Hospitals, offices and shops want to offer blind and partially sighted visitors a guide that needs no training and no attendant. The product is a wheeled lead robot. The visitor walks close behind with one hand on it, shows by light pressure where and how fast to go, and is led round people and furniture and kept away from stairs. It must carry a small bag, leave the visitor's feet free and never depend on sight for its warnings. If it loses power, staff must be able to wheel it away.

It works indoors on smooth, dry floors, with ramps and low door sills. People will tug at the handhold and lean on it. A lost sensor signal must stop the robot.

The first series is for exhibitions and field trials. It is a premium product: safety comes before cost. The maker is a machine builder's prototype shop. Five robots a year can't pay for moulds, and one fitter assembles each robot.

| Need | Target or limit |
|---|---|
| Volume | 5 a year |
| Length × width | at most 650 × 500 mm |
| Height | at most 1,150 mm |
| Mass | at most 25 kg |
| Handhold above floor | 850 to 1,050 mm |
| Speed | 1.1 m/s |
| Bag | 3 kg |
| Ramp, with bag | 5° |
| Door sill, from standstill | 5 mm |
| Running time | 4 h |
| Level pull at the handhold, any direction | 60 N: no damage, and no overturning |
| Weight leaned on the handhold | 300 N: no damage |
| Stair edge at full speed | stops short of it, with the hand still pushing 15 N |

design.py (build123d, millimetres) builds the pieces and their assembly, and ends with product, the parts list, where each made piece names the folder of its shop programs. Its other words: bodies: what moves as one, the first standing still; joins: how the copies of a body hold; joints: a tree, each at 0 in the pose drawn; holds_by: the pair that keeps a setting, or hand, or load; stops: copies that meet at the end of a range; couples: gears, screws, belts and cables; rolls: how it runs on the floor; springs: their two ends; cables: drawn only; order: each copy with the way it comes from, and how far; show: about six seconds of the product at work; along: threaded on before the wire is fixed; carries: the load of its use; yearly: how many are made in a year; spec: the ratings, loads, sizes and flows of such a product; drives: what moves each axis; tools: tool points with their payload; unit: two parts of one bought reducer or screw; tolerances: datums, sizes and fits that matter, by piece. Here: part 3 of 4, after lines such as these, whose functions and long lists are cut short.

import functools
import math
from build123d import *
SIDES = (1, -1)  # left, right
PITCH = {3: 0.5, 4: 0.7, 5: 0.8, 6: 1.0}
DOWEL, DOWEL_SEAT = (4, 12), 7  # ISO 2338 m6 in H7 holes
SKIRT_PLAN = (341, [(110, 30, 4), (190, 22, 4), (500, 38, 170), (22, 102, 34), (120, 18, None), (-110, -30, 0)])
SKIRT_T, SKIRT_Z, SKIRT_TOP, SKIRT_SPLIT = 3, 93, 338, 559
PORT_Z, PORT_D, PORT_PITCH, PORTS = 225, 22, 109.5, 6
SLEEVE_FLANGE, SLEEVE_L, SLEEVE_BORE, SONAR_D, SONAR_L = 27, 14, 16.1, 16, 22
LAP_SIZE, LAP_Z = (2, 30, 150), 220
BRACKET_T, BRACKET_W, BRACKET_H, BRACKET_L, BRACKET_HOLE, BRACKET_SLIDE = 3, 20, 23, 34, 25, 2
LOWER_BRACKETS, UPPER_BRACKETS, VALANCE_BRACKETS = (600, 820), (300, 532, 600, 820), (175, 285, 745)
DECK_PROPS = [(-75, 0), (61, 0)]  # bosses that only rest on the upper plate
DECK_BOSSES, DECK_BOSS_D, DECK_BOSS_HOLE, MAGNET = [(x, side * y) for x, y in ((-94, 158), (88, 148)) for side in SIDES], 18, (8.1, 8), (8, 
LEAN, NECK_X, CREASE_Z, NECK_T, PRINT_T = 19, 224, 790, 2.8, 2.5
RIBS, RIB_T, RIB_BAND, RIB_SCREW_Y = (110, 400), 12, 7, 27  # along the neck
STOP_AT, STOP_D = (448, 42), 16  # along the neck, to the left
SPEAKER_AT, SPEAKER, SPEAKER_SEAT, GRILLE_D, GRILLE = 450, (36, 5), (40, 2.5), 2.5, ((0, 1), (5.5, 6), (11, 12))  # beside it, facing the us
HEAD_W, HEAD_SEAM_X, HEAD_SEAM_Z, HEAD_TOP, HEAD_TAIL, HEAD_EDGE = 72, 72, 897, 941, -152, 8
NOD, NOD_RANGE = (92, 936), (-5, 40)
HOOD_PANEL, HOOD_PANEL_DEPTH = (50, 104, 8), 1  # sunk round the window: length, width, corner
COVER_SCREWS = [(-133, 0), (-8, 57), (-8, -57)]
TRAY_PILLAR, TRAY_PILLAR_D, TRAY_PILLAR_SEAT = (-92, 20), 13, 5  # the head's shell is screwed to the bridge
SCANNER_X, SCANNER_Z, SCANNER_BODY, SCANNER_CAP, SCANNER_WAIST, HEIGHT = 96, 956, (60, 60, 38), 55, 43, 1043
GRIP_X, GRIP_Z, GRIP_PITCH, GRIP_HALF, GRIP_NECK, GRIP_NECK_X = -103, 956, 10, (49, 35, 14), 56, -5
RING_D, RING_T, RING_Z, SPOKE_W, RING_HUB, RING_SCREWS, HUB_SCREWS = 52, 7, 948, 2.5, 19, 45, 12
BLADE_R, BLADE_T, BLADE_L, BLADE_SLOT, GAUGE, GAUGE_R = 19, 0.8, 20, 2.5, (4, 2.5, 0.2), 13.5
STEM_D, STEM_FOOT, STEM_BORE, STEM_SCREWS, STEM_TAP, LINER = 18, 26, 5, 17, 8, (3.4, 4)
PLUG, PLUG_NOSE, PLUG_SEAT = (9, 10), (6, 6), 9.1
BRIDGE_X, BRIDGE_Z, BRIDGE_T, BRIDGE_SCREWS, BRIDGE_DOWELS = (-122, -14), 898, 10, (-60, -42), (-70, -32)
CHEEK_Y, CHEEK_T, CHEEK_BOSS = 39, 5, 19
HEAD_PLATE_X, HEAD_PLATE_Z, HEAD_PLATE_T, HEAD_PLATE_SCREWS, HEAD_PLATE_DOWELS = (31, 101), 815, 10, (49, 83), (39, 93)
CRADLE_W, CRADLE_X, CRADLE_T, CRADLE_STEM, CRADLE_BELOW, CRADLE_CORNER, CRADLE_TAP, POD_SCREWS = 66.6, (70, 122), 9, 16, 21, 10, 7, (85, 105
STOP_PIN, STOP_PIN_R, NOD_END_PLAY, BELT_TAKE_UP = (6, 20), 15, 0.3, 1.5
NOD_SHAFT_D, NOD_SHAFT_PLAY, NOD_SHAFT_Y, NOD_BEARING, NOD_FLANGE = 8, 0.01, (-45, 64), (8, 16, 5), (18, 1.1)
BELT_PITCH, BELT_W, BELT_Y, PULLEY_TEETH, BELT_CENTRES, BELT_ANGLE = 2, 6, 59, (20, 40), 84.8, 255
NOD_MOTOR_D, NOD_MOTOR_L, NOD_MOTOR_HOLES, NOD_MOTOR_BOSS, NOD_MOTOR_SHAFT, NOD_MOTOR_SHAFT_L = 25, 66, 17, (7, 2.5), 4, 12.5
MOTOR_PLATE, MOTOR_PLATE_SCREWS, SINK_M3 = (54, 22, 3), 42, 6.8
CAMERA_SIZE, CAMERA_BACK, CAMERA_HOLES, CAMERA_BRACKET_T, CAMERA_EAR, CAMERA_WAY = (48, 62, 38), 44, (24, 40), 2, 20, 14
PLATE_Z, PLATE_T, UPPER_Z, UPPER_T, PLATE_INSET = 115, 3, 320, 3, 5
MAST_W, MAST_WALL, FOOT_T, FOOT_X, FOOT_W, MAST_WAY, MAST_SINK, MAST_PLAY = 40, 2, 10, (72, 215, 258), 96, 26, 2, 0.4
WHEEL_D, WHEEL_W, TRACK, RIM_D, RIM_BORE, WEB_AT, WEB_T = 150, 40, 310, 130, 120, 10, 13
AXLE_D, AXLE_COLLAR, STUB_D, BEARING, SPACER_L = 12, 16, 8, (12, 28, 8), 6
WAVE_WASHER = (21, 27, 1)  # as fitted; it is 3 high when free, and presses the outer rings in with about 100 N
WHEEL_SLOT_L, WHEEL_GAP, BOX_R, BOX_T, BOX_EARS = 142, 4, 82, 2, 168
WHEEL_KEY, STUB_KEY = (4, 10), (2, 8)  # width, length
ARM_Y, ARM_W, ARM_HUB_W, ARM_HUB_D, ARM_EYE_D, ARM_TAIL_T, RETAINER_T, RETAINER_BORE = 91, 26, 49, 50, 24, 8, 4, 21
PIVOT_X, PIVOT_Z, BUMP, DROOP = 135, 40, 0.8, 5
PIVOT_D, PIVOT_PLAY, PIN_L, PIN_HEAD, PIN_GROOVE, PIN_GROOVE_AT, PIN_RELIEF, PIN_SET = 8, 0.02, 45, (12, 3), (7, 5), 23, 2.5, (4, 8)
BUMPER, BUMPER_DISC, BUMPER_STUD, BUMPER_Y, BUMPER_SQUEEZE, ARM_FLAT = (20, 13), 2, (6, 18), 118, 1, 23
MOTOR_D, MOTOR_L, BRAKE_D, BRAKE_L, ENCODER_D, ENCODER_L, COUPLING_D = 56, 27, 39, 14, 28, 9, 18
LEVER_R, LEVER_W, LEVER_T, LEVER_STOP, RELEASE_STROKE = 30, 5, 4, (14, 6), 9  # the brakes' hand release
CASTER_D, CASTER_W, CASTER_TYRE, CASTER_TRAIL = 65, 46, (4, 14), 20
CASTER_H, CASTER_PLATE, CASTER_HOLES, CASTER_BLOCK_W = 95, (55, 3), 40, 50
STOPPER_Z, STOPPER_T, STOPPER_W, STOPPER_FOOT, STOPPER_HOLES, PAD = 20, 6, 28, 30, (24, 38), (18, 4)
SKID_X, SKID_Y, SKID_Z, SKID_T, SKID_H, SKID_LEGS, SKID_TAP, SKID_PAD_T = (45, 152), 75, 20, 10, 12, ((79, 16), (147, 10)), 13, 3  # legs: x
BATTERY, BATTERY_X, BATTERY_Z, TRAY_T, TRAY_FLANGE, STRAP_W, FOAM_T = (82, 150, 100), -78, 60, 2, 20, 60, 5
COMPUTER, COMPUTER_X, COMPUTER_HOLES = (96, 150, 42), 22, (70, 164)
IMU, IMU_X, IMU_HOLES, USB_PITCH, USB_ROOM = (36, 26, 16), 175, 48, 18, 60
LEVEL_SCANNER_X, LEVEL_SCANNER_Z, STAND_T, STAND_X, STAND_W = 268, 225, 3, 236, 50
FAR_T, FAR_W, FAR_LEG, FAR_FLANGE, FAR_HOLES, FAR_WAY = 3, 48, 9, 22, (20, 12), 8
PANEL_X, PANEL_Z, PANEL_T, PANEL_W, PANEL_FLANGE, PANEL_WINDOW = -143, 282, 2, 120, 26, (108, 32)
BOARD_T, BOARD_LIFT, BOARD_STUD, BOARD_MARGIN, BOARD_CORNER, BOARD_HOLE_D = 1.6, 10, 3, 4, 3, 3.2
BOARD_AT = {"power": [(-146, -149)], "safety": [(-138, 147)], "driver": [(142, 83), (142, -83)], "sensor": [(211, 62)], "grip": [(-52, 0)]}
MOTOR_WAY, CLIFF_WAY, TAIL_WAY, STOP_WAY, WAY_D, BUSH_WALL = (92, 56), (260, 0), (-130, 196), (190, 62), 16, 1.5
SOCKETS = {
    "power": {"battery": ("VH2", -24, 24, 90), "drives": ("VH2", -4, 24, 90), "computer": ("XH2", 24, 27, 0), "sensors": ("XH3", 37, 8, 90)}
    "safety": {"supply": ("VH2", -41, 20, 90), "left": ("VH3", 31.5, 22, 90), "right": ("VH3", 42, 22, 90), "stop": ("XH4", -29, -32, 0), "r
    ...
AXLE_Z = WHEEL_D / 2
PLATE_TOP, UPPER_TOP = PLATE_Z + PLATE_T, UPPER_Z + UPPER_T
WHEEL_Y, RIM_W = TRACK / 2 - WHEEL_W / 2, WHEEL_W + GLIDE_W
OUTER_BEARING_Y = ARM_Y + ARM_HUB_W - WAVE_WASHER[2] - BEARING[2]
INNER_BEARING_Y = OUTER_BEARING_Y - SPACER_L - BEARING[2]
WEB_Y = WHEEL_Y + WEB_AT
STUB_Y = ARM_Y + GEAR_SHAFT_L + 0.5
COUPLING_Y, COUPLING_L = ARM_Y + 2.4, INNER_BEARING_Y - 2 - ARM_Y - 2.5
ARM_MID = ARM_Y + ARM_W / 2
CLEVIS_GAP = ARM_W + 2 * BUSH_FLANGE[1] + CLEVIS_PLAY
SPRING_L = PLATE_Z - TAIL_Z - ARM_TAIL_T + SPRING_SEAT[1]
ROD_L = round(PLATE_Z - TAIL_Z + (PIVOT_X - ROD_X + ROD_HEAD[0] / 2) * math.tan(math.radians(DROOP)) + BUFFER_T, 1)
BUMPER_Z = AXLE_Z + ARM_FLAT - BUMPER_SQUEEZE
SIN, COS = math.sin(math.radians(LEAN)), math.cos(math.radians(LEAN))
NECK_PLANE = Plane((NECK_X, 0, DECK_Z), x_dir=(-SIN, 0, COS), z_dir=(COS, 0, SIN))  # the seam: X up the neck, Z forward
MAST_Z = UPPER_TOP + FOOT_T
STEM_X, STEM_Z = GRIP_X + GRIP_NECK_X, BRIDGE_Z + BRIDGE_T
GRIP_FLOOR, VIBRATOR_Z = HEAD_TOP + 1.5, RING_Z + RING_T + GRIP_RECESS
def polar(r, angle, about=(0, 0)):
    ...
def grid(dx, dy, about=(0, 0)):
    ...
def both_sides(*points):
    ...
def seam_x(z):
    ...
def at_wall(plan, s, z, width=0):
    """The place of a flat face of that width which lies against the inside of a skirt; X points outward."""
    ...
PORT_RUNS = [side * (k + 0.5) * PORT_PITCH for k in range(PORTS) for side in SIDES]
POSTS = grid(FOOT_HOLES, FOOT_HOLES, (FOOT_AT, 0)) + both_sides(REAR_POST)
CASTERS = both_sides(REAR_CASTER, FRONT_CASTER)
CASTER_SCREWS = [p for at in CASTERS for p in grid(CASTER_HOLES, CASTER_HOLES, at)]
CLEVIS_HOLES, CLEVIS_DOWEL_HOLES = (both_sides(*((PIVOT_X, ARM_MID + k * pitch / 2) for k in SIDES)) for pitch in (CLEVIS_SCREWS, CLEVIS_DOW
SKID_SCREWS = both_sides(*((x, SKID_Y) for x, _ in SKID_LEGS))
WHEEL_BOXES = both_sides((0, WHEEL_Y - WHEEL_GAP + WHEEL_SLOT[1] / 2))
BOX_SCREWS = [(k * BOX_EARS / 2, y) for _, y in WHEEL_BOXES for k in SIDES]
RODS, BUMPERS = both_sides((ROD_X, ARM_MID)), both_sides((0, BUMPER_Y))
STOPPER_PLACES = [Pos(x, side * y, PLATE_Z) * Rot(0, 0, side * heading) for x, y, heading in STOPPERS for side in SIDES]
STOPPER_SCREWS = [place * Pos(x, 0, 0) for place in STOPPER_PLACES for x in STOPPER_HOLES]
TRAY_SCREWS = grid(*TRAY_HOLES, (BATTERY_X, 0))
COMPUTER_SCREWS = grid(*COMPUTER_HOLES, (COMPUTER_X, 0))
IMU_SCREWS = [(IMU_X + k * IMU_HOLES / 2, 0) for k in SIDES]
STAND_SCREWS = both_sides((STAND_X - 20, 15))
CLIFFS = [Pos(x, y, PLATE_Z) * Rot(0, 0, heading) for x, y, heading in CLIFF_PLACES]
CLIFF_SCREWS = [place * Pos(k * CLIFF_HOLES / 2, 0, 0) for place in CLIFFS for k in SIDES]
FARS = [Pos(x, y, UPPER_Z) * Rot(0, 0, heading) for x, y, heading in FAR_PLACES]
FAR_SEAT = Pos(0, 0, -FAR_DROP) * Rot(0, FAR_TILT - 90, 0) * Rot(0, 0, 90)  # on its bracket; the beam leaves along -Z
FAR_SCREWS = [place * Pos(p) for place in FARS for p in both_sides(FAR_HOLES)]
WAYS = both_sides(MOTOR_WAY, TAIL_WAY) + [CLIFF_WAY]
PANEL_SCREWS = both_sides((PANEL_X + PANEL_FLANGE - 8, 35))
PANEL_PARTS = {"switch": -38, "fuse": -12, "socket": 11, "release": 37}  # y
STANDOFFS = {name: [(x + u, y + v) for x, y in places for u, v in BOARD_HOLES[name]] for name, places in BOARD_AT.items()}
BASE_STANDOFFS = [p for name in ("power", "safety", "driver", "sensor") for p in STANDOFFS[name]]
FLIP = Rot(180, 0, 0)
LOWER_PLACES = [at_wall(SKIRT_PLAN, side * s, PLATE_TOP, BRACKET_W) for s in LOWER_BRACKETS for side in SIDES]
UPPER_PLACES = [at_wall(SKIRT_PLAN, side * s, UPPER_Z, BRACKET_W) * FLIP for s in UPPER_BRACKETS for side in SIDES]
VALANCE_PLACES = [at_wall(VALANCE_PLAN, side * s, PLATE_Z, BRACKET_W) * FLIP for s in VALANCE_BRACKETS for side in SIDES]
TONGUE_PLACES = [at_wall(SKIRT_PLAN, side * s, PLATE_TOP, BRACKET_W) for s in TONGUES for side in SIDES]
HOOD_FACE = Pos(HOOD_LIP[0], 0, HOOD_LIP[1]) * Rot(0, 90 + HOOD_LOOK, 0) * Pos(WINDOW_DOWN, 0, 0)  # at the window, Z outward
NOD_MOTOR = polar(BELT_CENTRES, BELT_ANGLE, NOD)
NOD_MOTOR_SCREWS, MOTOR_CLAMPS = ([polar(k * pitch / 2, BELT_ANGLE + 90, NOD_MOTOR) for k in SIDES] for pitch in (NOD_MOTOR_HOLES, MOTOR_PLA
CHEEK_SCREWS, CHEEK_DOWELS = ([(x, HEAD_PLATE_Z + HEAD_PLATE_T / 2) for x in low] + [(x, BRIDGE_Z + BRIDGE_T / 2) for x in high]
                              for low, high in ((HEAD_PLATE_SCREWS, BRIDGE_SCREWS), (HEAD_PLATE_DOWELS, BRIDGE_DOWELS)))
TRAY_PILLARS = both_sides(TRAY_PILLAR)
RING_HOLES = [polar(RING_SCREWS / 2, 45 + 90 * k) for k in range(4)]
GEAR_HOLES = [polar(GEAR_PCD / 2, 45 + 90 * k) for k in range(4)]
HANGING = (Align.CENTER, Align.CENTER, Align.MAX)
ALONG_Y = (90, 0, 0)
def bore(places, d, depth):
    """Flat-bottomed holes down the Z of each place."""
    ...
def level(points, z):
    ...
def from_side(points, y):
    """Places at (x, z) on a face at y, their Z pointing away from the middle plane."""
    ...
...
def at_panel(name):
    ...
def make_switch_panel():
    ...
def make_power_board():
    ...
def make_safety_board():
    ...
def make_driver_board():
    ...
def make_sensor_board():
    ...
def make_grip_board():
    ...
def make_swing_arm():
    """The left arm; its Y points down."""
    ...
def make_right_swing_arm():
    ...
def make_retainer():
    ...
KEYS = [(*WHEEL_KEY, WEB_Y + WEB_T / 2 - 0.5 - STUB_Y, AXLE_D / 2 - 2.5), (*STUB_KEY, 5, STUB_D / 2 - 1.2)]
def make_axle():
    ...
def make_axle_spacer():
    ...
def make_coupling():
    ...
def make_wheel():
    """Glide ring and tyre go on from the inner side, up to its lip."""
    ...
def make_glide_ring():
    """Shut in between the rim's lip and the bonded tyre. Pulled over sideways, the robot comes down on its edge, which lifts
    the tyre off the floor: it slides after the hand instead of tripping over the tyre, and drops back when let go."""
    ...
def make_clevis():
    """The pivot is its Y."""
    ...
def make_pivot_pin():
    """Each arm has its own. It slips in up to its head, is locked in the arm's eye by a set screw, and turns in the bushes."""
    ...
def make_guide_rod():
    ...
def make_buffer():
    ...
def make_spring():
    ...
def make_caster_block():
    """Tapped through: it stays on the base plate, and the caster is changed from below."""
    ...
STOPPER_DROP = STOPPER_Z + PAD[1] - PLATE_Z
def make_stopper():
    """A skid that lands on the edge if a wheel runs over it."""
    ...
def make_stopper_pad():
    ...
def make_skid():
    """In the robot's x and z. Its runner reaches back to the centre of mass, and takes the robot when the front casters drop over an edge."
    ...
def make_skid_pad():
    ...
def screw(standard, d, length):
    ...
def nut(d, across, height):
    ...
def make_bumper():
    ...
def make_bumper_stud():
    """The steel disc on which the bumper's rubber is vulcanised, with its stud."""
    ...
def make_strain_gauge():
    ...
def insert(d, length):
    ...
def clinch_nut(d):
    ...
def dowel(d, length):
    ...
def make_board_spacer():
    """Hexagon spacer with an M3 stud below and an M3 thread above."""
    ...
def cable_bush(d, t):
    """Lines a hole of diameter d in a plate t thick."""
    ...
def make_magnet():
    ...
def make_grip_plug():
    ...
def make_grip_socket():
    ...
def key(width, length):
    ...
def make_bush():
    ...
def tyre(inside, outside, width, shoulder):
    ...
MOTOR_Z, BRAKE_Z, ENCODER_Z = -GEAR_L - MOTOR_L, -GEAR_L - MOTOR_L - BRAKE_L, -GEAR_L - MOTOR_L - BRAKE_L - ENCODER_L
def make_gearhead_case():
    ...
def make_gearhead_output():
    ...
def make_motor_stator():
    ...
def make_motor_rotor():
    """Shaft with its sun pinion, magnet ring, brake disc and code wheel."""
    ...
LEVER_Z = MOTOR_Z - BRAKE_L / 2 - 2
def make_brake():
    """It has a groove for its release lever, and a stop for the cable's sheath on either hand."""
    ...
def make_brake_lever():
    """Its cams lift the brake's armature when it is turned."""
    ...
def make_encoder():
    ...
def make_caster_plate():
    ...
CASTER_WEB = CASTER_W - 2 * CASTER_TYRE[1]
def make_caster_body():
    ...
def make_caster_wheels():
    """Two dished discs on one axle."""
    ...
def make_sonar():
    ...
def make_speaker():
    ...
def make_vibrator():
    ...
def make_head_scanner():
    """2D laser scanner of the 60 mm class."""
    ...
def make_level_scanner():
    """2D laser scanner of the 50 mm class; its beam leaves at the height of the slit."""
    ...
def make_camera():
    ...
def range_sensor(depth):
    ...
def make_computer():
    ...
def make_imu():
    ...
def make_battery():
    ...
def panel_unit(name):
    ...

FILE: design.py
KNOB_END = 17 + RELEASE_STROKE  # behind the panel


def make_release_handle():
    top, length = PANEL_UNITS["release"][3:]
    return panel_unit("release") - turned([(0, top), (6.1, top), (6.1, -14), (9.1, -14), (9.1, -KNOB_END), (8, -KNOB_END), (8, -length), (0, -length)])


def make_release_knob():
    """Pulled out, it draws both brakes' cables and latches."""
    return turned([(0, 17), (18, 17), (22, 15), (22, 11), (6, 9), (6, 3 - KNOB_END), (9, 3 - KNOB_END), (9, -KNOB_END), (0, -KNOB_END)])

def panel_nut(name):
    return nut(PANEL_UNITS[name][0], PANEL_UNITS[name][0] + 4, 3)


def nod_bearing(outer):
    bore_d, d, width = NOD_BEARING
    low, high = -NOD_FLANGE[1], width - NOD_FLANGE[1]
    middle, play = (low + high) / 2, 0.05 if outer else 0
    race = [(dia + 2 * play, middle + k * (1 + play)) for dia, k in ((10.6, 1), (13, 1), (13, -1), (10.6, -1))]
    back = [(NOD_FLANGE[0], low), (NOD_FLANGE[0], 0), (d, 0), (d, high)] if outer else [(bore_d, low), (bore_d, high)]
    return turned([(race[0][0], low), *back, (race[0][0], high), *race])


PULLEY_R = [teeth * BELT_PITCH / 2 / math.pi - 0.25 for teeth in PULLEY_TEETH]
PULLEY_HUBS, PULLEY_BORES, PULLEY_SET_Z = (14, 18), (NOD_MOTOR_SHAFT, NOD_SHAFT_D), 7.5
PULLEY_L, MOTOR_FACE = 15.5, CHEEK_Y + CHEEK_T


def pulley(k):
    """GT2 pulley with flanges; Z is 0 in the middle of the belt, and points to its hub."""
    d, half, top = 2 * PULLEY_R[k], BELT_W / 2 + 0.5, PULLEY_L - BELT_W / 2 - 1.5
    with BuildPart() as part:
        add(turned([(PULLEY_BORES[k], -half - 1), (d + 4, -half - 1), (d + 4, -half), (d, -half), (d, half), (d + 4, half), (d + 4, half + 1), (PULLEY_HUBS[k], half + 1), (PULLEY_HUBS[k], top), (PULLEY_BORES[k], top)]))
        bore(from_side([(0, PULLEY_SET_Z)], PULLEY_HUBS[k] / 2), 3, PULLEY_HUBS[k] / 2)
    return part.part


def make_belt():
    """From the motor's pulley at the origin to the shaft's on X."""
    tangent = math.degrees(math.acos((PULLEY_R[0] - PULLEY_R[1]) / BELT_CENTRES))
    with BuildPart() as part:
        with BuildSketch():
            for grow, mode in ((1.1, Mode.ADD), (0, Mode.SUBTRACT)):
                ends = [(r + grow, (x, 0)) for r, x in zip(PULLEY_R, (0, BELT_CENTRES))]
                for r, at in ends:
                    with Locations(at):
                        Circle(r, mode=mode)
                Polygon(*[polar(ends[i][0], k * tangent, ends[i][1]) for i, k in ((0, -1), (1, -1), (1, 1), (0, 1))], align=None, mode=mode)
        extrude(amount=BELT_W / 2, both=True)
    return part.part


def make_nod_motor():
    with BuildPart() as part:
        add(turned([(0, NOD_MOTOR_BOSS[1]), NOD_MOTOR_BOSS, (NOD_MOTOR_BOSS[0], 0), (NOD_MOTOR_D, 0), (NOD_MOTOR_D, -21), (NOD_MOTOR_D - 0.6, -21), (NOD_MOTOR_D - 0.6, 12 - NOD_MOTOR_L), (NOD_MOTOR_D, 12 - NOD_MOTOR_L), (NOD_MOTOR_D, -NOD_MOTOR_L), (0, -NOD_MOTOR_L)]))
        bore([Pos(0, 0, NOD_MOTOR_BOSS[1])], NOD_MOTOR_SHAFT + 0.05, 12.55)
        bore(level(MOTOR_PLATE_HOLES, 0), 3, 6)
    return part.part


def make_nod_motor_shaft():
    top = NOD_MOTOR_SHAFT_L
    with BuildPart() as part:
        add(sleeve(0, NOD_MOTOR_SHAFT - 0.01, -10, top))
        with Locations((0, NOD_MOTOR_SHAFT - SHAFT_FLAT, top)):
            Box(NOD_MOTOR_SHAFT, NOD_MOTOR_SHAFT, top - 3.5, align=HANGING, mode=Mode.SUBTRACT)
    return part.part


# ---------------------------------------------------------------- assembly

DRIVES = [Pos(0, 0, AXLE_Z) * Rot(-90 * side, 0, 0) for side in SIDES]
SWIVELS = level(CASTERS, 0)
CASTER_AXLES = [place * Pos(-CASTER_TRAIL, 0, CASTER_D / 2) * Rot(-90, 0, 0) for place in SWIVELS]
PORT_PLACES = [at_wall(SKIRT_PLAN, s, PORT_Z, SLEEVE_FLANGE) * Rot(0, 90, 0) for s in PORT_RUNS]
BOARD_Z = PLATE_TOP + BOARD_LIFT
NOD_AXIS, NOD_MOTOR_AXIS = (from_side([at], 1)[0] * Pos(0, 0, -1) for at in (NOD, NOD_MOTOR))  # Z is the robot's y
CAMERA_PLACE = HOOD_FACE * Pos(0, 0, -CAMERA_BACK)
QUARTER = Rot(0, 0, 90)
BRAKES = [drive * Pos(0, 0, ARM_Y) * Rot(0, 0, 90 - 90 * side) for drive, side in zip(DRIVES, SIDES)]  # the levers point down
MOTOR_PLATE_PLACE = NOD_MOTOR_AXIS * Pos(0, 0, MOTOR_FACE) * Rot(0, 0, 270 - BELT_ANGLE)
HUB_INWARD = Rot(0, 180, 0)
GAUGES = [Pos(STEM_X, 0, RING_Z + RING_T / 2) * Rot(0, 0, 90 * k) * from_side([(GAUGE_R, 0)], side * SPOKE_W / 2)[0] for k in range(4) for side in SIDES]


def on_drives(*places):
    """Each place (a location, or just the distance from the middle plane) on the left drive, then on the right."""
    return [drive * (place if isinstance(place, Location) else Pos(0, 0, place)) for drive in DRIVES for place in places]


def under(points, z):
    return [place * FLIP for place in level(points, z)]


def each(places, piece):
    return [place * piece for place in places]


if __name__ == "__main__":
    assembly = Compound(children=[
        Pos(0, 0, PLATE_Z) * make_base_plate(),  # Base plate-1
        Pos(0, 0, UPPER_Z) * make_upper_plate(),  # Upper plate-1
        *each(level(POSTS, PLATE_TOP), make_post()),  # Post
        *each(under(POSTS, PLATE_Z) + level(POSTS[4:], UPPER_TOP), screw("ISO4762", 6, 16)),  # Post screw
        Pos(0, 0, UPPER_TOP) * make_mast_foot(),  # Mast foot-1
        *each(level(POSTS[:4], MAST_Z), screw("ISO4762", 6, 25)),  # Foot screw
        NECK_PLANE.location * make_mast(),  # Mast-1
        Pos(0, 0, HEAD_PLATE_Z) * make_head_plate(),  # Head plate-1

        DRIVES[0] * Pos(0, 0, ARM_Y) * make_swing_arm(),  # Swing arm-1
        DRIVES[1] * Pos(0, 0, ARM_Y) * make_right_swing_arm(),  # Right swing arm-1
        *each([Pos(PIVOT_X, side * ARM_MID + k * CLEVIS_GAP / 2, PIVOT_Z) * Rot(90 * k, 0, 0) for side in SIDES for k in SIDES], make_bush()),  # Pivot bush
        *each(level(both_sides((PIVOT_X, ARM_MID)), PIVOT_Z), make_clevis()),  # Clevis
        *each(level(CLEVIS_DOWEL_HOLES, PLATE_Z - DOWEL_SEAT), dowel(*DOWEL)),  # Clevis dowel
        *each(level(CLEVIS_HOLES, PLATE_TOP), screw("ISO4762", 5, 12)),  # Clevis screw
        *each([from_side([(PIVOT_X, PIVOT_Z)], side * (ARM_MID - PIN_GROOVE_AT))[0] for side in SIDES], make_pivot_pin()),  # Pivot pin
        *each(under(both_sides((PIVOT_X, ARM_MID)), PIVOT_Z - PIN_GROOVE[0] / 2 - PIN_SET[1]), screw("ISO4026", *PIN_SET)),  # Pivot set screw
        *each(level(RODS, PLATE_Z), make_guide_rod()),  # Guide rod
        *each(level(RODS, PLATE_TOP), screw("ISO4762", 5, 12)),  # Rod screw
        *each(level(RODS, PLATE_Z - ROD_L), make_buffer()),  # Buffer
        *each(level(RODS, PLATE_Z - SPRING_L), make_spring()),  # Spring
        *each(level(BUMPERS, BUMPER_Z), make_bumper()),  # Bumper
        *each(level(BUMPERS, BUMPER_Z + BUMPER[1] + BUMPER_DISC), make_bumper_stud()),  # Bumper stud
        *each(level(BUMPERS, PLATE_TOP), nut(BUMPER_STUD[0], 10, 3)),  # Bumper nut
        *each(on_drives(INNER_BEARING_Y, OUTER_BEARING_Y), ring(17.2, *BEARING[1:], 0.3)),  # Axle bearing outer
        *each(on_drives(INNER_BEARING_Y, OUTER_BEARING_Y), ring(BEARING[0], 17.1, BEARING[2])),  # Axle bearing inner
        *each(on_drives(STUB_Y), make_axle()),  # Axle
        *each(on_drives(OUTER_BEARING_Y - SPACER_L, WEB_Y - SPACER_L), make_axle_spacer()),  # Axle spacer
        *each(on_drives(Pos(KEYS[0][3], 0, STUB_Y + KEYS[0][2])), key(*WHEEL_KEY)),  # Wheel key
        *each(on_drives(Pos(KEYS[1][3], 0, STUB_Y + KEYS[1][2])), key(*STUB_KEY)),  # Coupling key
        *each(on_drives(COUPLING_Y), make_coupling()),  # Coupling
        *each(on_drives(OUTER_BEARING_Y + BEARING[2]), ring(*WAVE_WASHER)),  # Wave washer
        *each(on_drives(ARM_Y + ARM_HUB_W), make_retainer()),  # Retainer
        *each(on_drives(*level(GEAR_HOLES, ARM_Y + ARM_HUB_W + RETAINER_T)), screw("ISO10642", 4, 60)),  # Gearhead screw
        *each(on_drives(WHEEL_Y), make_wheel()),  # Wheel
        *each(on_drives(WHEEL_Y), tyre(RIM_D, WHEEL_D, WHEEL_W, 5)),  # Tyre
        *each(on_drives(WHEEL_Y + WHEEL_W), make_glide_ring()),  # Glide ring
        *each(on_drives(WEB_Y + WEB_T), ring(5.3, 20, 1.5)),  # Wheel washer
        *each(on_drives(WEB_Y + WEB_T + 1.5), screw("ISO7380", 5, 12)),  # Wheel screw
        *each(on_drives(ARM_Y), make_gearhead_case()),  # Gearhead case
        *each(on_drives(ARM_Y), make_gearhead_output()),  # Gearhead output
        *each(on_drives(ARM_Y), make_motor_stator()),  # Motor stator
        *each(on_drives(ARM_Y), make_motor_rotor()),  # Motor rotor
        *each(BRAKES, make_brake()),  # Brake
        *each(BRAKES, make_brake_lever()),  # Brake lever
        *each(on_drives(ARM_Y), make_encoder()),  # Encoder
        *each(level(WHEEL_BOXES, PLATE_TOP), make_wheel_box()),  # Wheel box
        *each(level(BOX_SCREWS, PLATE_TOP + BOX_T + 1), screw("ISO4762", 4, 8)),  # Wheel box screw

        *each(level(CASTERS, CASTER_H), make_caster_block()),  # Caster block
        *each(SWIVELS, make_caster_plate()),  # Caster plate
        *each(SWIVELS, make_caster_body()),  # Caster body
        *each(CASTER_AXLES, make_caster_wheels()),  # Caster wheels
        *each([axle * Pos(0, 0, z) for axle in CASTER_AXLES for z in (-CASTER_W / 2, CASTER_WEB / 2)], tyre(CASTER_D - 2 * CASTER_TYRE[0], CASTER_D, CASTER_TYRE[1], 3)),  # Caster tyre
        *each(level(CASTER_SCREWS, PLATE_TOP), screw("ISO4762", 5, 12)),  # Block screw
        *each(under(CASTER_SCREWS, CASTER_H - CASTER_PLATE[1]), screw("ISO4762", 5, 12)),  # Caster screw
        *each(STOPPER_PLACES, make_stopper()),  # Stopper
        *each([place * Pos(PAD[0] / 2 - STOPPER_FOOT + 1, 0, STOPPER_DROP) for place in STOPPER_PLACES], make_stopper_pad()),  # Stopper pad
        *each([place * Pos(0, 0, PLATE_T) for place in STOPPER_SCREWS], screw("ISO4762", 6, 10)),  # Stopper screw
        *each([Pos(0, side * SKID_Y + SKID_T / 2, 0) * Rot(*ALONG_Y) for side in SIDES], make_skid()),  # Skid
        *each(level(both_sides((sum(SKID_X) / 2, SKID_Y)), SKID_Z - SKID_PAD_T), make_skid_pad()),  # Skid pad
        *each(level(SKID_SCREWS, PLATE_TOP), screw("ISO4762", 5, 14)),  # Skid screw
        *each(CLIFFS, range_sensor(13.5)),  # Cliff sensor
        *each([place * FAR_SEAT for place in FARS], range_sensor(21.6)),  # Far cliff sensor
        *each(FARS, make_cliff_bracket()),  # Cliff bracket
        *each([place * Pos(0, 0, UPPER_T) for place in FAR_SCREWS], screw("ISO4762", 3, 6)),  # Cliff bracket screw
        *each([place * Pos(0, 0, -1.5) * FLIP for place in CLIFF_SCREWS + [far * hole * Pos(0, 0, -FAR_T) for far in FARS for hole in FAR_SENSOR_HOLES]], screw("ISO4762", 3, 5)),  # Cliff screw

        *each(level(WAYS, PLATE_TOP) + level([STOP_WAY], UPPER_TOP), cable_bush(WAY_D, PLATE_T)),  # Cable bush
        *each(under([(seam_x(MAST_Z), 0)], UPPER_TOP) + level([(seam_x(HEAD_PLATE_Z), 0)], HEAD_PLATE_Z + HEAD_PLATE_T), cable_bush(MAST_WAY, FOOT_T)),  # Mast bush
        Pos(BATTERY_X, 0, PLATE_TOP) * QUARTER * make_battery_tray(),  # Battery tray-1
        Pos(BATTERY_X, 0, BATTERY_Z) * make_battery(),  # Battery-1
        Pos(BATTERY_X, 0, BATTERY_Z + BATTERY[2] - FOAM_SQUEEZE) * make_battery_pad(),  # Battery pad-1
        Pos(BATTERY_X, 0, PLATE_TOP + TRAY_T) * QUARTER * make_battery_strap(),  # Battery strap-1
        *each(level(TRAY_SCREWS, PLATE_TOP + 2 * TRAY_T), screw("ISO4762", 4, 8)),  # Tray screw
        Pos(COMPUTER_X, 0, PLATE_TOP) * make_computer(),  # Computer-1
        *each(level(COMPUTER_SCREWS, PLATE_TOP + 2), screw("ISO4762", 4, 6)),  # Computer screw
        Pos(IMU_X, 0, PLATE_TOP) * make_imu(),  # Inertial unit-1
        *each(level(IMU_SCREWS, PLATE_TOP + 2), screw("ISO4762", 3, 6)),  # Inertial unit screw
        Pos(0, 0, PLATE_TOP) * make_scanner_stand(),  # Scanner stand-1
        *each(level(STAND_SCREWS, PLATE_TOP + STAND_T), screw("ISO4762", 4, 8)),  # Stand screw
        Pos(LEVEL_SCANNER_X, 0, LEVEL_SCANNER_Z) * make_level_scanner(),  # Level scanner-1
        *each(under(LEVEL_SCANNER_SCREWS, LEVEL_SCANNER_Z - STAND_T), screw("ISO4762", 3, 8)),  # Level scanner screw
        *each(level(BOARD_AT["power"], BOARD_Z), make_power_board()),  # Power board
        *each(level(BOARD_AT["safety"], BOARD_Z), make_safety_board()),  # Safety board
        *each(level(BOARD_AT["driver"], BOARD_Z), make_driver_board()),  # Driver board
        *each(level(BOARD_AT["sensor"], BOARD_Z), make_sensor_board()),  # Sensor board
        *each(level(BOARD_AT["grip"], STEM_Z + BOARD_LIFT), make_grip_board()),  # Grip board
        *each(level(BASE_STANDOFFS, PLATE_TOP) + level(STANDOFFS["grip"], STEM_Z), make_board_spacer()),  # Board spacer
        *each(level(BASE_STANDOFFS, BOARD_Z + BOARD_T) + level(STANDOFFS["grip"], STEM_Z + BOARD_LIFT + BOARD_T), screw("ISO4762", 3, 6)),  # Board screw
        Pos(0, 0, UPPER_Z) * make_switch_panel(),  # Switch panel-1
        *each(under(PANEL_SCREWS, UPPER_Z - PANEL_T), screw("ISO4762", 4, 8)),  # Panel screw
        *each(level(PANEL_SCREWS, UPPER_TOP), clinch_nut(4)),  # Panel nut
        at_panel("switch") * panel_unit("switch"),  # Main switch-1
        at_panel("switch") * Pos(0, 0, -PANEL_T) * FLIP * panel_nut("switch"),  # Main switch nut-1
        at_panel("fuse") * panel_unit("fuse"),  # Fuse holder-1
        at_panel("fuse") * Pos(0, 0, -PANEL_T) * FLIP * panel_nut("fuse"),  # Fuse holder nut-1
        at_panel("socket") * panel_unit("socket"),  # Charging socket-1
        at_panel("socket") * Pos(0, 0, -PANEL_T) * FLIP * panel_nut("socket"),  # Charging socket nut-1
        at_panel("release") * make_release_handle(),  # Release handle-1
        at_panel("release") * make_release_knob(),  # Release knob-1
        at_panel("release") * Pos(0, 0, -PANEL_T) * FLIP * panel_nut("release"),  # Release handle nut-1

        *each([Pos(0, y, 0) * Rot(*ALONG_Y) for y in (CHEEK_Y + CHEEK_T, -CHEEK_Y)], make_cheek()),  # Cheek
        *each([place for side in SIDES for place in from_side(CHEEK_SCREWS, side * (CHEEK_Y + CHEEK_T))], screw("ISO4762", 4, 12)),  # Cheek screw
        *each([place for side in SIDES for place in from_side(CHEEK_DOWELS, side * (CHEEK_Y - DOWEL_SEAT))], dowel(*DOWEL)),  # Cheek dowel
        Pos(0, 0, BRIDGE_Z) * make_grip_bridge(),  # Grip bridge-1
        CAMERA_PLACE * make_camera(),  # Range camera-1
        CAMERA_PLACE * QUARTER * make_camera_bracket(),  # Camera bracket-1
        *each([CAMERA_PLACE * place for place in under(grid(*CAMERA_HOLES), -CAMERA_BRACKET_T)], screw("ISO4762", 3, 6)),  # Camera screw
        *each([place for side in SIDES for place in from_side(CHEEK_CAMERA_HOLES, side * (CHEEK_Y + CHEEK_T))], screw("ISO4762", 3, 10)),  # Camera bracket screw
        *each([place * FLIP for side in SIDES for place in from_side(CHEEK_CAMERA_HOLES, side * (CHEEK_Y - CAMERA_BRACKET_T))], clinch_nut(3)),  # Camera bracket nut
        *each([from_side([NOD], side * CHEEK_Y)[0] for side in SIDES], nod_bearing(True)),  # Nod bearing outer
        *each([from_side([NOD], side * CHEEK_Y)[0] for side in SIDES], nod_bearing(False)),  # Nod bearing inner
        NOD_AXIS * Pos(0, 0, NOD_SHAFT_Y[0]) * make_nod_shaft(),  # Nod shaft-1
        *each([from_side([NOD], side * CRADLE_W / 2)[0] for side in SIDES], make_nod_spacer()),  # Nod spacer
        Pos(NOD[0], 0, NOD[1]) * make_cradle(),  # Cradle-1
        *each([from_side([(NOD[0], NOD[1] - STOP_PIN_R)], side * (CRADLE_W / 2 - STOP_PIN_SEAT[1]))[0] for side in SIDES], dowel(*STOP_PIN)),  # Stop pin
        *each(under(both_sides((NOD[0], CRADLE_SET_Y)), NOD[1] - NOD_SHAFT_D / 2 + SHAFT_FLAT - 6), screw("ISO4026", 4, 6)),  # Cradle set screw
        Pos(SCANNER_X, 0, SCANNER_Z) * make_head_scanner(),  # Head scanner-1
        *each(under([(x + NOD[0], y) for x, y in SCANNER_SCREWS], SCANNER_Z - CRADLE_T), screw("ISO4762", 3, 14)),  # Head scanner screw
        make_pod(),  # Pod-1
        *each(POD_SCREW_PLACES, screw("ISO10642", 3, 8)),  # Pod screw
        MOTOR_PLATE_PLACE * make_motor_plate(),  # Motor plate-1
        MOTOR_PLATE_PLACE * make_nod_motor(),  # Nod motor-1
        NOD_MOTOR_AXIS * Pos(0, 0, MOTOR_FACE) * make_nod_motor_shaft(),  # Nod motor shaft-1
        *each(from_side(NOD_MOTOR_SCREWS, MOTOR_FACE + MOTOR_PLATE[2]), screw("ISO10642", 3, 8)),  # Nod motor screw
        *each(from_side(MOTOR_CLAMPS, MOTOR_FACE + MOTOR_PLATE[2]), ring(4.3, 9, 0.8)),  # Nod motor washer
        *each(from_side(MOTOR_CLAMPS, MOTOR_FACE + MOTOR_PLATE[2] + 0.8), screw("ISO4762", 4, 10)),  # Motor plate screw
        NOD_MOTOR_AXIS * Pos(0, 0, BELT_Y) * HUB_INWARD * pulley(0),  # Motor pulley-1
        NOD_AXIS * Pos(0, 0, BELT_Y) * HUB_INWARD * pulley(1),  # Nod pulley-1
        *each([Pos(x, BELT_Y - PULLEY_SET_Z, z - d / 2 + SHAFT_FLAT - 5) * FLIP for (x, z), d in zip((NOD_MOTOR, NOD), PULLEY_BORES)], screw("ISO4026", 3, 5)),  # Pulley set screw
        NOD_MOTOR_AXIS * Pos(0, 0, BELT_Y) * Rot(0, 0, 180 - BELT_ANGLE) * make_belt(),  # Belt-1
        Pos(STEM_X, 0, STEM_Z) * make_grip_stem(),  # Grip stem-1
        Pos(STEM_X, 0, STEM_Z) * make_grip_plug(),  # Grip plug-1
        Pos(STEM_X, 0, STEM_Z) * make_grip_socket(),  # Grip socket-1
        *each(under(STEM_HOLES, BRIDGE_Z), screw("ISO4762", 4, 16)),  # Stem screw
        Pos(STEM_X, 0, RING_Z) * make_flexure(),  # Flexure-1
        Pos(STEM_X, 0, RING_Z) * ring(*LINER, RING_T),  # Liner-1
        *each(GAUGES, make_strain_gauge()),  # Strain gauge
        *each([Pos(STEM_X, 0, 0) * place for place in level(HUB_HOLES, RING_Z + RING_T)], screw("ISO4762", 3, 12)),  # Hub screw
        Pos(GRIP_X, 0, GRIP_Z) * make_grip(),  # Grip-1
        Pos(STEM_X, 0, VIBRATOR_Z) * make_vibrator(),  # Vibrator-1
        Pos(STEM_X, 0, GRIP_FLOOR) * make_grip_collar(),  # Grip collar-1
        *each([Pos(STEM_X, 0, 0) * place for place in under(RING_HOLES, RING_Z + RING_T)], insert(3, 4)),  # Grip insert
        *each([Pos(STEM_X, 0, 0) * place for place in under(RING_HOLES, GRIP_FLOOR + 3.5)], screw("ISO4762", 3, 14)),  # Ring screw

        make_valance(),  # Valance-1
        make_front_skirt(),  # Front skirt-1
        make_slit_window(),  # Slit window-1
        make_rear_skirt(),  # Rear skirt-1
        *each([at_wall(SKIRT_PLAN, side * SKIRT_SPLIT, LAP_Z) * Rot(0, -90, 0) for side in SIDES], make_lap_strip()),  # Lap strip
        *each(LOWER_PLACES + UPPER_PLACES + VALANCE_PLACES, make_cover_bracket()),  # Cover bracket

        *each(TONGUE_PLACES, make_cover_tongue()),  # Cover tongue
        *each([place * Pos(-BRACKET_HOLE, 0, BRACKET_T) for place in LOWER_PLACES + UPPER_PLACES + VALANCE_PLACES], clinch_nut(4)),  # Bracket nut
        *each([place * Pos(-BRACKET_HOLE, 0, -t) * FLIP for places, t in ((LOWER_PLACES, PLATE_T), (UPPER_PLACES, UPPER_T), (VALANCE_PLACES, PLATE_T)) for place in places], screw("ISO4762", 4, 10)),  # Bracket screw
        *each(PORT_PLACES, make_sonar_sleeve()),  # Sonar sleeve
        *each([place * Pos(0, 0, 1) for place in PORT_PLACES], make_sonar()),  # Sonar
        make_deck(),  # Deck-1
        *each(under(DECK_BOSSES + DECK_PROPS, UPPER_TOP), make_deck_boss()),  # Deck boss
        *each(level(DECK_BOSSES, UPPER_TOP + DECK_BOSS_HOLE[1] - MAGNET[1]), make_magnet()),  # Deck magnet
        *each(level(DECK_BOSSES, UPPER_TOP), screw("ISO4762", 4, 6)),  # Deck screw
        make_neck_front(),  # Neck front-1
        NECK_PLANE.location * make_lower_rib(),  # Lower rib-1
        NECK_PLANE.location * make_upper_rib(),  # Upper rib-1
        *each([NECK_PLANE.location * Pos(u, 0, MAST_W / 2) * FLIP for u in RIBS], insert(5, 8)),  # Rib insert
        *each([NECK_PLANE.location * Pos(u, 0, MAST_W / 2 - MAST_WALL) * FLIP for u in RIBS], screw("ISO4762", 5, 10)),  # Rib screw
        make_neck_back(),  # Neck back-1
        *each([place * Pos(0, 0, -PRINT_T) for u in RIBS for place in back_screws(u)], insert(4, 6)),  # Back insert
        *each([place for u in RIBS for place in back_screws(u)], screw("ISO7380", 4, 10)),  # Back screw
        make_head_tray(),  # Head tray-1
        *each(under(TRAY_PILLARS, BRIDGE_Z - TRAY_PILLAR_SEAT), screw("ISO4762", 4, 14)),  # Head tray screw
        STOP_PLACE * panel_unit("stop"),  # Stop button-1
        STOP_PLACE * Pos(0, 0, -PRINT_T) * FLIP * panel_nut("stop"),  # Stop button nut-1
        SPEAKER_PLACE * make_speaker(),  # Speaker-1
        make_head_front(),  # Head front-1
        HOOD_FACE * Pos(0, 0, -PRINT_T - HOOD_PANEL_DEPTH) * make_window(),  # Window-1
        make_head_cover(),  # Head cover-1
        *each(under(COVER_SCREWS, HEAD_SEAM_Z), insert(3, 4)),  # Cover insert
        *each(under(COVER_SCREWS, COVER_SEAT), screw("ISO4762", 3, 10)),  # Cover screw
    ])


# ---------------------------------------------------------------- product

def copies(name, count, first=1):
    return [f"{name}-{k}" for k in range(first, first + count)]


def made(material, finish, *names, **more):
    return {name: {"folder": name.lower().replace(" ", "_"), "material": material, "finish": finish, **more} for name in names}


def standard(spec, *names):
    return {name: {"bought": spec} for name in names}


def unit(spec, finish, material, grams, threads=()):
    return {"bought": spec, "finish": finish, "material": material, "grams": grams, **({"threads": list(threads)} if threads else {})}


def thread(d, start, end, male=False, pitch=None):
    return {"male": male, "d": d, "pitch": pitch or PITCH[d], "from": list(start), "to": list(end)}


def tapped_in(points, d, depth):
    return [thread(d, (x, y, 0), (x, y, depth)) for x, y in points]


def panel_pieces(piece, name, spec, finish, grams):
    d, pitch = PANEL_UNITS[name][:2]
    return {piece: unit(spec, finish, "PA6", grams, [thread(d, (0, 0, 0), (0, 0, -12), True, pitch)]),
            f"{piece} nut": unit(f"panel nut M{d}x{pitch}", "nickel", "brass", round(d / 5), [thread(d, (0, 0, 0), (0, 0, 3), False, pitch)])}


def put(names, way=None, travel=None, **more):
    return {"put": [names] if isinstance(names, str) else list(names), **({"from": list(way), "travel": travel} if way is not None else {}), **more}


def group(name, steps, way, travel):
    return [{"group": name, "steps": steps}, put(f"@{name}", way, travel)]


def normal(place, sign=1):
    return tuple(round(sign * c, 5) for c in place.z_axis.direction)


def outward(place, sign=1):
    return tuple(round(sign * c, 5) for c in place.x_axis.direction)


def hinge(name, on, moves, at, axis, **more):
    return {"name": name, "type": "hinge", "on": on, "moves": moves, "at": list(at), "axis": list(axis), **more}


UP, DOWN, FRONT, REAR, LEFT, RIGHT = (0, 0, 1), (0, 0, -1), (1, 0, 0), (-1, 0, 0), (0, 1, 0), (0, -1, 0)
NECK_OUT, NECK_IN = (COS, 0, SIN), (-COS, 0, -SIN)
HANDS = ("left", "right")
CASTER_NAMES = [f"{end} {hand} caster" for end in ("rear", "front") for hand in HANDS]
GEARMOTOR = "brushless motor 24 V 50 W 3000 rpm 0.16 Nm with planetary gearbox 21:1, spring-applied brake 0.3 Nm with hand release, encoder 500 lines"
NOD_GEARMOTOR = "DC gear motor 25 mm 12 V 4 W, 75:1, 0.35 Nm at 90 rpm, with encoder"
CASTER = "twin-wheel swivel caster 65 mm, 300 N, plate with holes 40 x 40"
RUBBER_BUMPER = "rubber bumper 20 x 15, 40 Shore A, 50 N/mm, on a stud M6 x 18 with hexagon socket"
RELEASE = "latching pull handle 14 mm for two Bowden cables, 9 mm stroke, with break contact 24 V 1 A"
GEARMOTOR_PARTS = ("Gearhead case", "Gearhead output", "Motor stator", "Motor rotor", "Brake", "Brake lever", "Encoder")
ARMS = ("Swing arm-1", "Right swing arm-1")
WHITE, ALUMINIUM, SHEET = "#f2f2ee paint", "aluminium 6061-T6", "aluminium 5052-H32"

# Which bracket is bonded to which cover: (number, place, cover)
BRACKETS = [(k + 1, place, cover) for k, (place, cover) in enumerate(zip(
    LOWER_PLACES + UPPER_PLACES + VALANCE_PLACES,
    ["Front skirt-1" if s < SKIRT_SPLIT else "Rear skirt-1" for s in LOWER_BRACKETS + UPPER_BRACKETS for _ in SIDES] + ["Valance-1"] * len(VALANCE_PLACES)))]
SONARS = [(k + 1, place, "Front skirt-1" if abs(s) < SKIRT_SPLIT else "Rear skirt-1") for k, (s, place) in enumerate(zip(PORT_RUNS, PORT_PLACES))]


def cover_steps(cover, *first):
    steps = [put(cover), *first]
    for k, place, on in SONARS:
        if on == cover:
            steps += [put(f"Sonar sleeve-{k}", normal(place, -1), 15), put(f"Sonar-{k}", normal(place, -1), 25)]
    return steps


def bracket_group(k, place, sign):
    return group(f"bracket {k}", [put(f"Cover bracket-{k}"), put(f"Bracket nut-{k}", normal(place), 5)], outward(place, sign), 45)


def bracket_steps(cover):
    """The brackets go onto the plates first. Each is slid out against its cover and bonded there, so that its screw always fits."""
    return [step for k, place, on in BRACKETS if on == cover for step in (*bracket_group(k, place, 1), put(f"Bracket screw-{k}", normal(place, -1), 15))]


def front_skirt_steps():
    """Its brackets and tongues are bonded on a gauge. It goes on after the neck, and comes off for service with only the deck lifted."""
    brackets = [(k, place) for k, place, on in BRACKETS if on == "Front skirt-1"]
    steps = [*cover_steps("Front skirt-1", put("Slit window-1", REAR, 280)), put("Lap strip-1", RIGHT, 10), put("Lap strip-2", LEFT, 10),
             *(step for k, place in brackets for step in bracket_group(k, place, -1)), *(put(f"Cover tongue-{k}", outward(place, -1), 20) for k, place in enumerate(TONGUE_PLACES, 1))]
    return [*group("front skirt", steps, FRONT, 500), put([f"Bracket screw-{k}" for k, _ in brackets], UP, 15)]


def drive_steps(k):
    hand, out, inward, one, two = HANDS[k - 1], (LEFT, RIGHT)[k - 1], (RIGHT, LEFT)[k - 1], 2 * k - 1, 2 * k
    def bearing(n):
        return put([f"Axle bearing inner-{n}", f"Axle bearing outer-{n}"], out, 45)
    arm = [
        put(ARMS[k - 1]),
        *group(f"{hand} axle", [put(f"Axle-{k}"), bearing(one), put(f"Axle spacer-{one}", out, 40), bearing(two), put(f"Coupling key-{k}", FRONT, 10), put(f"Coupling-{k}", inward, 20)], out, 55),
        put([f"{name}-{k}" for name in GEARMOTOR_PARTS], inward, 20), put(f"Wave washer-{k}", out, 25), put(f"Retainer-{k}", out, 25), put(copies("Gearhead screw", 4, 4 * k - 3), out, 65),
        put(f"Axle spacer-{two}", out, 25), put(f"Wheel key-{k}", FRONT, 10),
        *group(f"{hand} wheel", [put(f"Wheel-{k}"), put(f"Glide ring-{k}", inward, 60), put(f"Tyre-{k}", inward, 45)], out, 35),
        put(f"Wheel washer-{k}", out, 40), put(f"Wheel screw-{k}", out, 50), put(f"Spring-{k}", UP, 50)]
    clevis = [put(f"Clevis-{k}"), put(f"Pivot bush-{one}", RIGHT, 8), put(f"Pivot bush-{two}", LEFT, 8), put([f"Clevis dowel-{k}", f"Clevis dowel-{k + 2}"], UP, 10)]
    return [*group(f"{hand} clevis", clevis, DOWN, 20), put([f"Clevis screw-{k}", f"Clevis screw-{k + 2}"], UP, 15), put([f"Bumper-{k}", f"Bumper stud-{k}"], DOWN, 25),
            *group(f"{hand} drive", arm, DOWN, 125), put(f"Pivot pin-{k}", inward, 50), put(f"Pivot set screw-{k}", DOWN, 12),
            *group(f"{hand} rod", [put(f"Guide rod-{k}"), put(f"Buffer-{k}", UP, 90)], DOWN, 75), put(f"Rod screw-{k}", UP, 15)]


def far_cliff_steps(k):
    return group(f"far cliff {k}", [put(f"Cliff bracket-{k}"), put(f"Far cliff sensor-{k}", normal(FARS[k - 1] * FAR_SEAT, -1), 20),
                                    put(copies("Cliff screw", 2, 5 + 2 * k), normal(FARS[k - 1] * FAR_SEAT, -1), 10)], DOWN, 20)


def doweled(first):
    """The dowels in both edges of the head plate (1) or the bridge (3)."""
    return [put(copies("Cheek dowel", 2, first), LEFT, 10), put(copies("Cheek dowel", 2, first + 4), RIGHT, 10)]


def caster_steps(k):
    """The caster is swivelled aside for the driver."""
    return [put(f"Caster block-{k}", DOWN, 20), put(copies("Block screw", 4, 4 * k - 3), UP, 15),
            put([f"Caster plate-{k}", f"Caster body-{k}", f"Caster wheels-{k}", *copies("Caster tyre", 2, 2 * k - 1)], DOWN, 40),
            *(put(copies("Caster screw", 2, 4 * k - 2 - side), path=[[0, 0, -13], [0, side * 9, 0], [0, 0, -80]]) for side in SIDES)]


def cheek_steps(k):
    return [put(f"Cheek-{k}"), put([f"Nod bearing outer-{k}", f"Nod bearing inner-{k}"], (RIGHT, LEFT)[k - 1], 10)]


def panel_steps(piece, way):
    return [put(f"{piece}-1", way, 50), put(f"{piece} nut-1", tuple(-c for c in way), 45)]


def lay(d, *corners, body="frame", bend=3.3):
    """A cable's way along straights between the corners, with bends of so many diameters' radius."""
    points = [Vector(p) for p in corners]
    ways = [(b - a).normalized() for a, b in zip(points, points[1:])]
    marks = [(points[0], ways[0])]
    for p, a, b in zip(points[1:], ways, ways[1:]):
        turn = math.radians(a.get_angle(b))
        reach = bend * d * math.tan(turn / 2)
        marks += [(p - a * reach, a), (p + (b - a).normalized() * reach * math.tan(turn / 4), (a + b).normalized()), (p + b * reach, b)]
    return [[body, [round(c, 2) for c in p], [round(c, 4) for c in way]] for p, way in [*marks, (points[-1], ways[-1])]]


def cable(d, *corners, finish="black rubber", first=()):
    return {"d": d, "finish": finish, "through": [*first, *lay(d, *corners)]}


def socket_at(board_name, name, copy=0, along=0):
    (x, y), (_, u, v, turn) = BOARD_AT[board_name][copy], SOCKETS[board_name][name]
    return (*polar(along, turn, (x + u, y + v)), STEM_Z + BOARD_LIFT + BOARD_T + 3 if board_name == "grip" else BOARD_Z + BOARD_T)


def arch(start, end, z, *between):
    """Up from start, level at z through the places between, and down to end."""
    return [start, (*start[:2], z), *((x, y, z) for x, y in between), (*end[:2], z), end]


def panel_lug(name, y=0, reach=0):
    return (PANEL_X - PANEL_T / 2 + PANEL_UNITS[name][4] + reach, PANEL_PARTS[name] + y, PANEL_Z)


def battery_lead(y, z=0):
    return (BATTERY_X - BATTERY[0] / 2 + 6.5, y, BATTERY_Z + BATTERY[2] + z)


def from_computer(d, y, z, *corners, port=16):
    """From a port in the front face, straight for the length of a plug, and up to z."""
    front = COMPUTER_X + COMPUTER[0] / 2
    turn = front + (USB_ROOM if d > 3 else USB_ROOM / 3)
    return [(front, y, PLATE_TOP + port), (turn, y, PLATE_TOP + port), (turn, y, z), *corners]


def down_to(end, z):
    return [(*end[:2], z), end]


def up_mast(y, top):
    """From under the upper plate through the mast to the height top."""
    x = seam_x(UPPER_TOP)
    return [(x, y, 255), (x, y, UPPER_TOP), (seam_x(top), y, top)]


def to_grip_board(name, x=2):
    end = socket_at("grip", name)
    return [(x, *end[1:]), end]


def from_pod(d, y):
    """The head scanner's leads hang in a loop under the nod axis."""
    return lay(d, (SCANNER_BACK, y, 976), (50, y, 976), (50, y, 950), (74, y, 936), (74, y, 926), body="pod")


def motor_way(side, k, z):
    x, y = polar(3.6, 45 + 90 * k, MOTOR_WAY)
    return (x, side * y, z)


def drive_cables(copy, hand, side, between):
    leads = (("motor", 4.5, 1, MOTOR_D, MOTOR_Z + MOTOR_L / 2, 176), ("brake", 2.5, 2, BRAKE_D, BRAKE_Z + BRAKE_L / 2, 183), ("encoder", 3.5, 3, ENCODER_D, ENCODER_Z + ENCODER_L / 2, 152))
    return [cable(d, *arch(motor_way(side, k, PLATE_Z - 10), socket_at("driver", name, copy), z, *between.get(name, ())),
                  first=lay(d, (body_d / 2, side * (ARM_Y + along), AXLE_Z), (36, side * (ARM_Y + along), AXLE_Z), body=f"{hand} arm"))
            for name, d, k, body_d, along, z in leads]


def tail_cable(hand, side, z, *between):
    start, way = CLIFFS[HANDS.index(hand) + 1] * Pos(0, -side * 6.5, -8), (TAIL_WAY[0], side * TAIL_WAY[1], PLATE_Z - 13)
    return cable(2.5, start.position, (-177, side * 186, PLATE_Z - 8), (-155, side * 186, way[2]), *arch(way, socket_at("safety", f"{hand} tail"), z, *between), finish="grey rubber")


def far_cable(k, down, z, end, *between):
    """Back under the upper plate, and down where the level scanner doesn't look."""
    start, clear = ((FARS[k] * FAR_SEAT * Pos(0, 0, reach)).position for reach in (0, 12))
    return cable(2.5, start, clear, (*down, clear.Z), *arch((*down, clear.Z), end, z, *between)[1:], finish="grey rubber")


def release_cable(hand, side, *between):
    """A Bowden cable from the handle to a brake: its sheath ends on the brake's stop, and its wire goes on to the lever."""
    x, y, z = panel_lug("release", side * 2.5)
    way, at = motor_way(side, 0, PLATE_Z - 10), (side * (ARM_Y + LEVER_Z), AXLE_Z - LEVER_R)
    sheath = [*lay(4, (x, y, z + 2), *((*p, z + 2) for p in (*between, way[:2])), way, bend=6), *lay(4, (40, *at), (sum(LEVER_STOP), *at), body=f"{hand} arm")]
    wire = [["release knob", [PANEL_X - PANEL_T / 2 + KNOB_END, y, z + 2], list(FRONT)], *sheath, [f"{hand} brake lever", [LEVER_W / 2, *at], list(REAR)]]
    return [{"d": 4, "finish": "black rubber", "through": sheath}, {"d": 1.2, "finish": "steel", "through": wire}]


def sonar_lug(k, side, along, reach=0):
    return tuple((PORT_PLACES[2 * k + (side < 0)] * Pos(0, side * along, 2 - SONAR_L - reach)).position)


def sonar_cables(hand, side, z, *between):
    """A chain is fed at the tail, so that the front skirt's only plug on each side lies under the hatch."""
    start, end = socket_at("sensor", f"{hand} sonars"), sonar_lug(PORTS - 1, side, 3)
    along = [(x, side * y, PORT_Z) for x, y in ((160, 122), (20, 160), (end[0], 160))]
    return [cable(2.5, start, (*start[:2], z), *((*p, z) for p in between), *along, end, finish="grey rubber"),
            *(cable(2.5, sonar_lug(k, side, 3), sonar_lug(k, side, 3, 12), sonar_lug(k + 1, side, -3, 12), sonar_lug(k + 1, side, -3), finish="grey rubber") for k in range(PORTS - 1))]


def gauge_lead(k):
    """From the two gauges of a spoke over the hub and down the stem to its plug; three cores."""
    top, hub = RING_Z + RING_T + 0.6, (STEM_X, 0)
    core = polar(1.1, 45 + 90 * k, hub)
    return cable(1, (*polar(GAUGE_R, 90 * k, hub), top), (*polar(9, 45 + 90 * k, hub), top + 2), (*core, top + 2), (*core, STEM_Z + PLUG[1]), finish="red rubber")


def round_cheek(side, end):
    return [(16, side * 27, 877), (6, side * 28, end[2]), (-24, side * 49, end[2]), (end[0], side * 49, end[2]), end]


def speaker_lead(side, finish):
    """One of the pair, from its tag to an outer pin of the plug."""
    x, _, z = SPEAKER_SOCKET
    tag = ((SPEAKER_PLACE * Rot(0, 0, -45) * Pos(r, side * 2, SPEAKER[1] - 1)).position for r in (SPEAKER[0] / 4, 42))
    run = ((a + side, b, c) for a, b, c in ((32, 48, 812), (18, 47, 850), (0, 47, 914)))
    return cable(1.3, *tag, *run, (-14 + side, 41 + side, z), (x - side * 2, 41 + side, z), socket_at("grip", "speaker", along=side * 2), finish=finish)


SCANNER_BACK, LEVEL_SCANNER_BACK = SCANNER_X - SCANNER_BODY[0] / 2, LEVEL_SCANNER_X - 25
STOP_LUG, NOD_STOP_LUG = (NECK_PLANE.location * Pos(STOP_AT[0] + k * (STOP_D / 2 - 1), -STOP_AT[1], -6) for k in (-1, 1))
GAUGE_SOCKET, STOP_SOCKET, SPEAKER_SOCKET = (socket_at("grip", name) for name in ("gauges", "stop", "speaker"))

# Supply and stop circuit
#   24 V (21 to 29.4), 10 A slow fuse: battery, fuse, main switch, power board; 8.5 A at most. The charging socket goes to the battery's fused charge port.
#   24 V drives, 10 A: power board, first poles of two relays in series on the safety board, driver boards; 3.3 A each at peak torque.
#     The second relay closes once the drivers' capacitors are charged through 10 ohm from behind the first. All four poles are read back before each start.
#     While they are closed the motors brake into the battery; when they open, a suppressor takes the windings' surge.
#   24 V brakes, 1 A fuse: second poles of the same relays, third core of the drives' cables; 0.2 A each. No motor can feed this rail, so the brakes close when a relay drops.
#   24 V stop loop, 0.25 A fuse: contact in the release handle, "release" cable; then one contact of the stop button for each relay's coil, "stop" cable.
#     On the safety board a window comparator for each cliff signal breaks both coils without the controller.
#     The controller drops both too, on a cliff signal or a lost heartbeat, and sounds its own buzzer.
#     The computer holds back its heartbeat once any other sensor has missed two readings running; a strain gauge beyond its range counts as missed.
#   24 V computer, 2 A fuse on the power board; 0.6 A.
#   12 V, 3 A: step-down on the power board, through the sensor board to the level scanner (0.2 A) and up the mast to the grip board (1.5 A), which feeds head scanner and camera.
#   5 V, 3 A: step-down on the power board, for the sensor board and its sensors (0.4 A). Safety, driver and grip boards make their own 5 V, 1 A.
#   Wheel motors: three half bridges on each driver board, "motor" cable. Brakes: its low-side switch, "brake" cable. Encoders and Hall sensors: its controller, "encoder" cable.
#   Nod motor and its encoder: bridge on the grip board, "nod" cable; the bridge's 12 V passes the stop button's third contact.
#   Cliff sensors: those at the tail and the far one in the middle plug into the safety board; the other three into the sensor board, which wires their signals on to it.
#     Each signal has a pull-down, and any reading from beyond the floor is a drop, 0 V too. Those at the tail guard reversing, at 0.3 m/s.
#     The far ones' windows begin at 0.4 V, so that a person or wall nearer than the floor doesn't open the relays.
#     The far ones lead the front casters by 1,070. With 80 ms of delay and a friction of 0.6 a stop from 1.1 m/s takes 310; 550 with 15 N on the grip, 810 with 20 N;
#     415 loaded down a 5 degree ramp, 435 on a wet floor. They are the last guard: the head's scanner sees an edge 3 m off, and the robot warns and slows to 0.5 m/s.
#   Loudspeaker and the grip's vibrator: a low-side switch each on the grip board, "speaker" and "gauges" cables; 5 V, 0.16 and 0.06 A.
#     Edge, obstacle, arrival, low battery, fault and a push over 15 N each have their own tones and pulses.
#   Sonars (two chains) and inertial unit: sensor board. Strain gauges: a half bridge on each spoke, two converters on the grip board.
#   Scanners and range camera: each has a screened USB lead of its own to the computer. All but the power board share one RS-485 bus.
#   Each run is tied to the posts or the bridge near its plug; the ties and the plugs' bodies aren't drawn
CABLES = [
    cable(3, battery_lead(0), battery_lead(0, 40), (-84, -8, 230), panel_lug("fuse", 4, 18), panel_lug("fuse", 4), finish="red rubber"),
    cable(3, panel_lug("fuse", -2), panel_lug("fuse", -2, 14), panel_lug("switch", 4, 18), panel_lug("switch", 4), finish="red rubber"),
    cable(3, panel_lug("switch", -4), panel_lug("switch", -4, 18), (-88, -70, PANEL_Z), (-130, -78, PANEL_Z), *down_to(socket_at("power", "battery", along=-2), 200), finish="red rubber"),
    cable(3, *arch(battery_lead(-60), socket_at("power", "battery", along=2), 182)),
    cable(4, panel_lug("socket"), panel_lug("socket", 0, 24), (-100, 20, 230), battery_lead(40, 40), battery_lead(40)),
    cable(5, *arch(socket_at("power", "drives"), socket_at("safety", "supply"), 166, (-135, -60), (-135, 60), (-142, 130))),
    cable(5, *arch(socket_at("safety", "left"), socket_at("driver", "supply", 0), 196, (-90, 150), (30, 140))),
    cable(5, *arch(socket_at("safety", "right"), socket_at("driver", "supply", 1), 189, (-20, 140), (50, 110), (114, 60))),
    cable(4, *arch(socket_at("power", "sensors"), socket_at("sensor", "supply"), 210, (30, -135), (106, -72), (106, 30), (140, 82))),
    cable(4, (COMPUTER_X, -COMPUTER[1] / 2, PLATE_TOP + 16), *arch((COMPUTER_X, -112, PLATE_TOP + 16), socket_at("power", "computer"), 203, (-40, -130), (-95, -130))),
    cable(3, *from_computer(3, 9, 168, (170, 9, 168), *down_to(socket_at("sensor", "computer"), 168), port=28), finish="grey rubber"),
    cable(4, *from_computer(4, USB_PITCH, 242, (190, USB_PITCH, 242), (220, 8, 242), (LEVEL_SCANNER_BACK, 8, 242)), finish="grey rubber"),
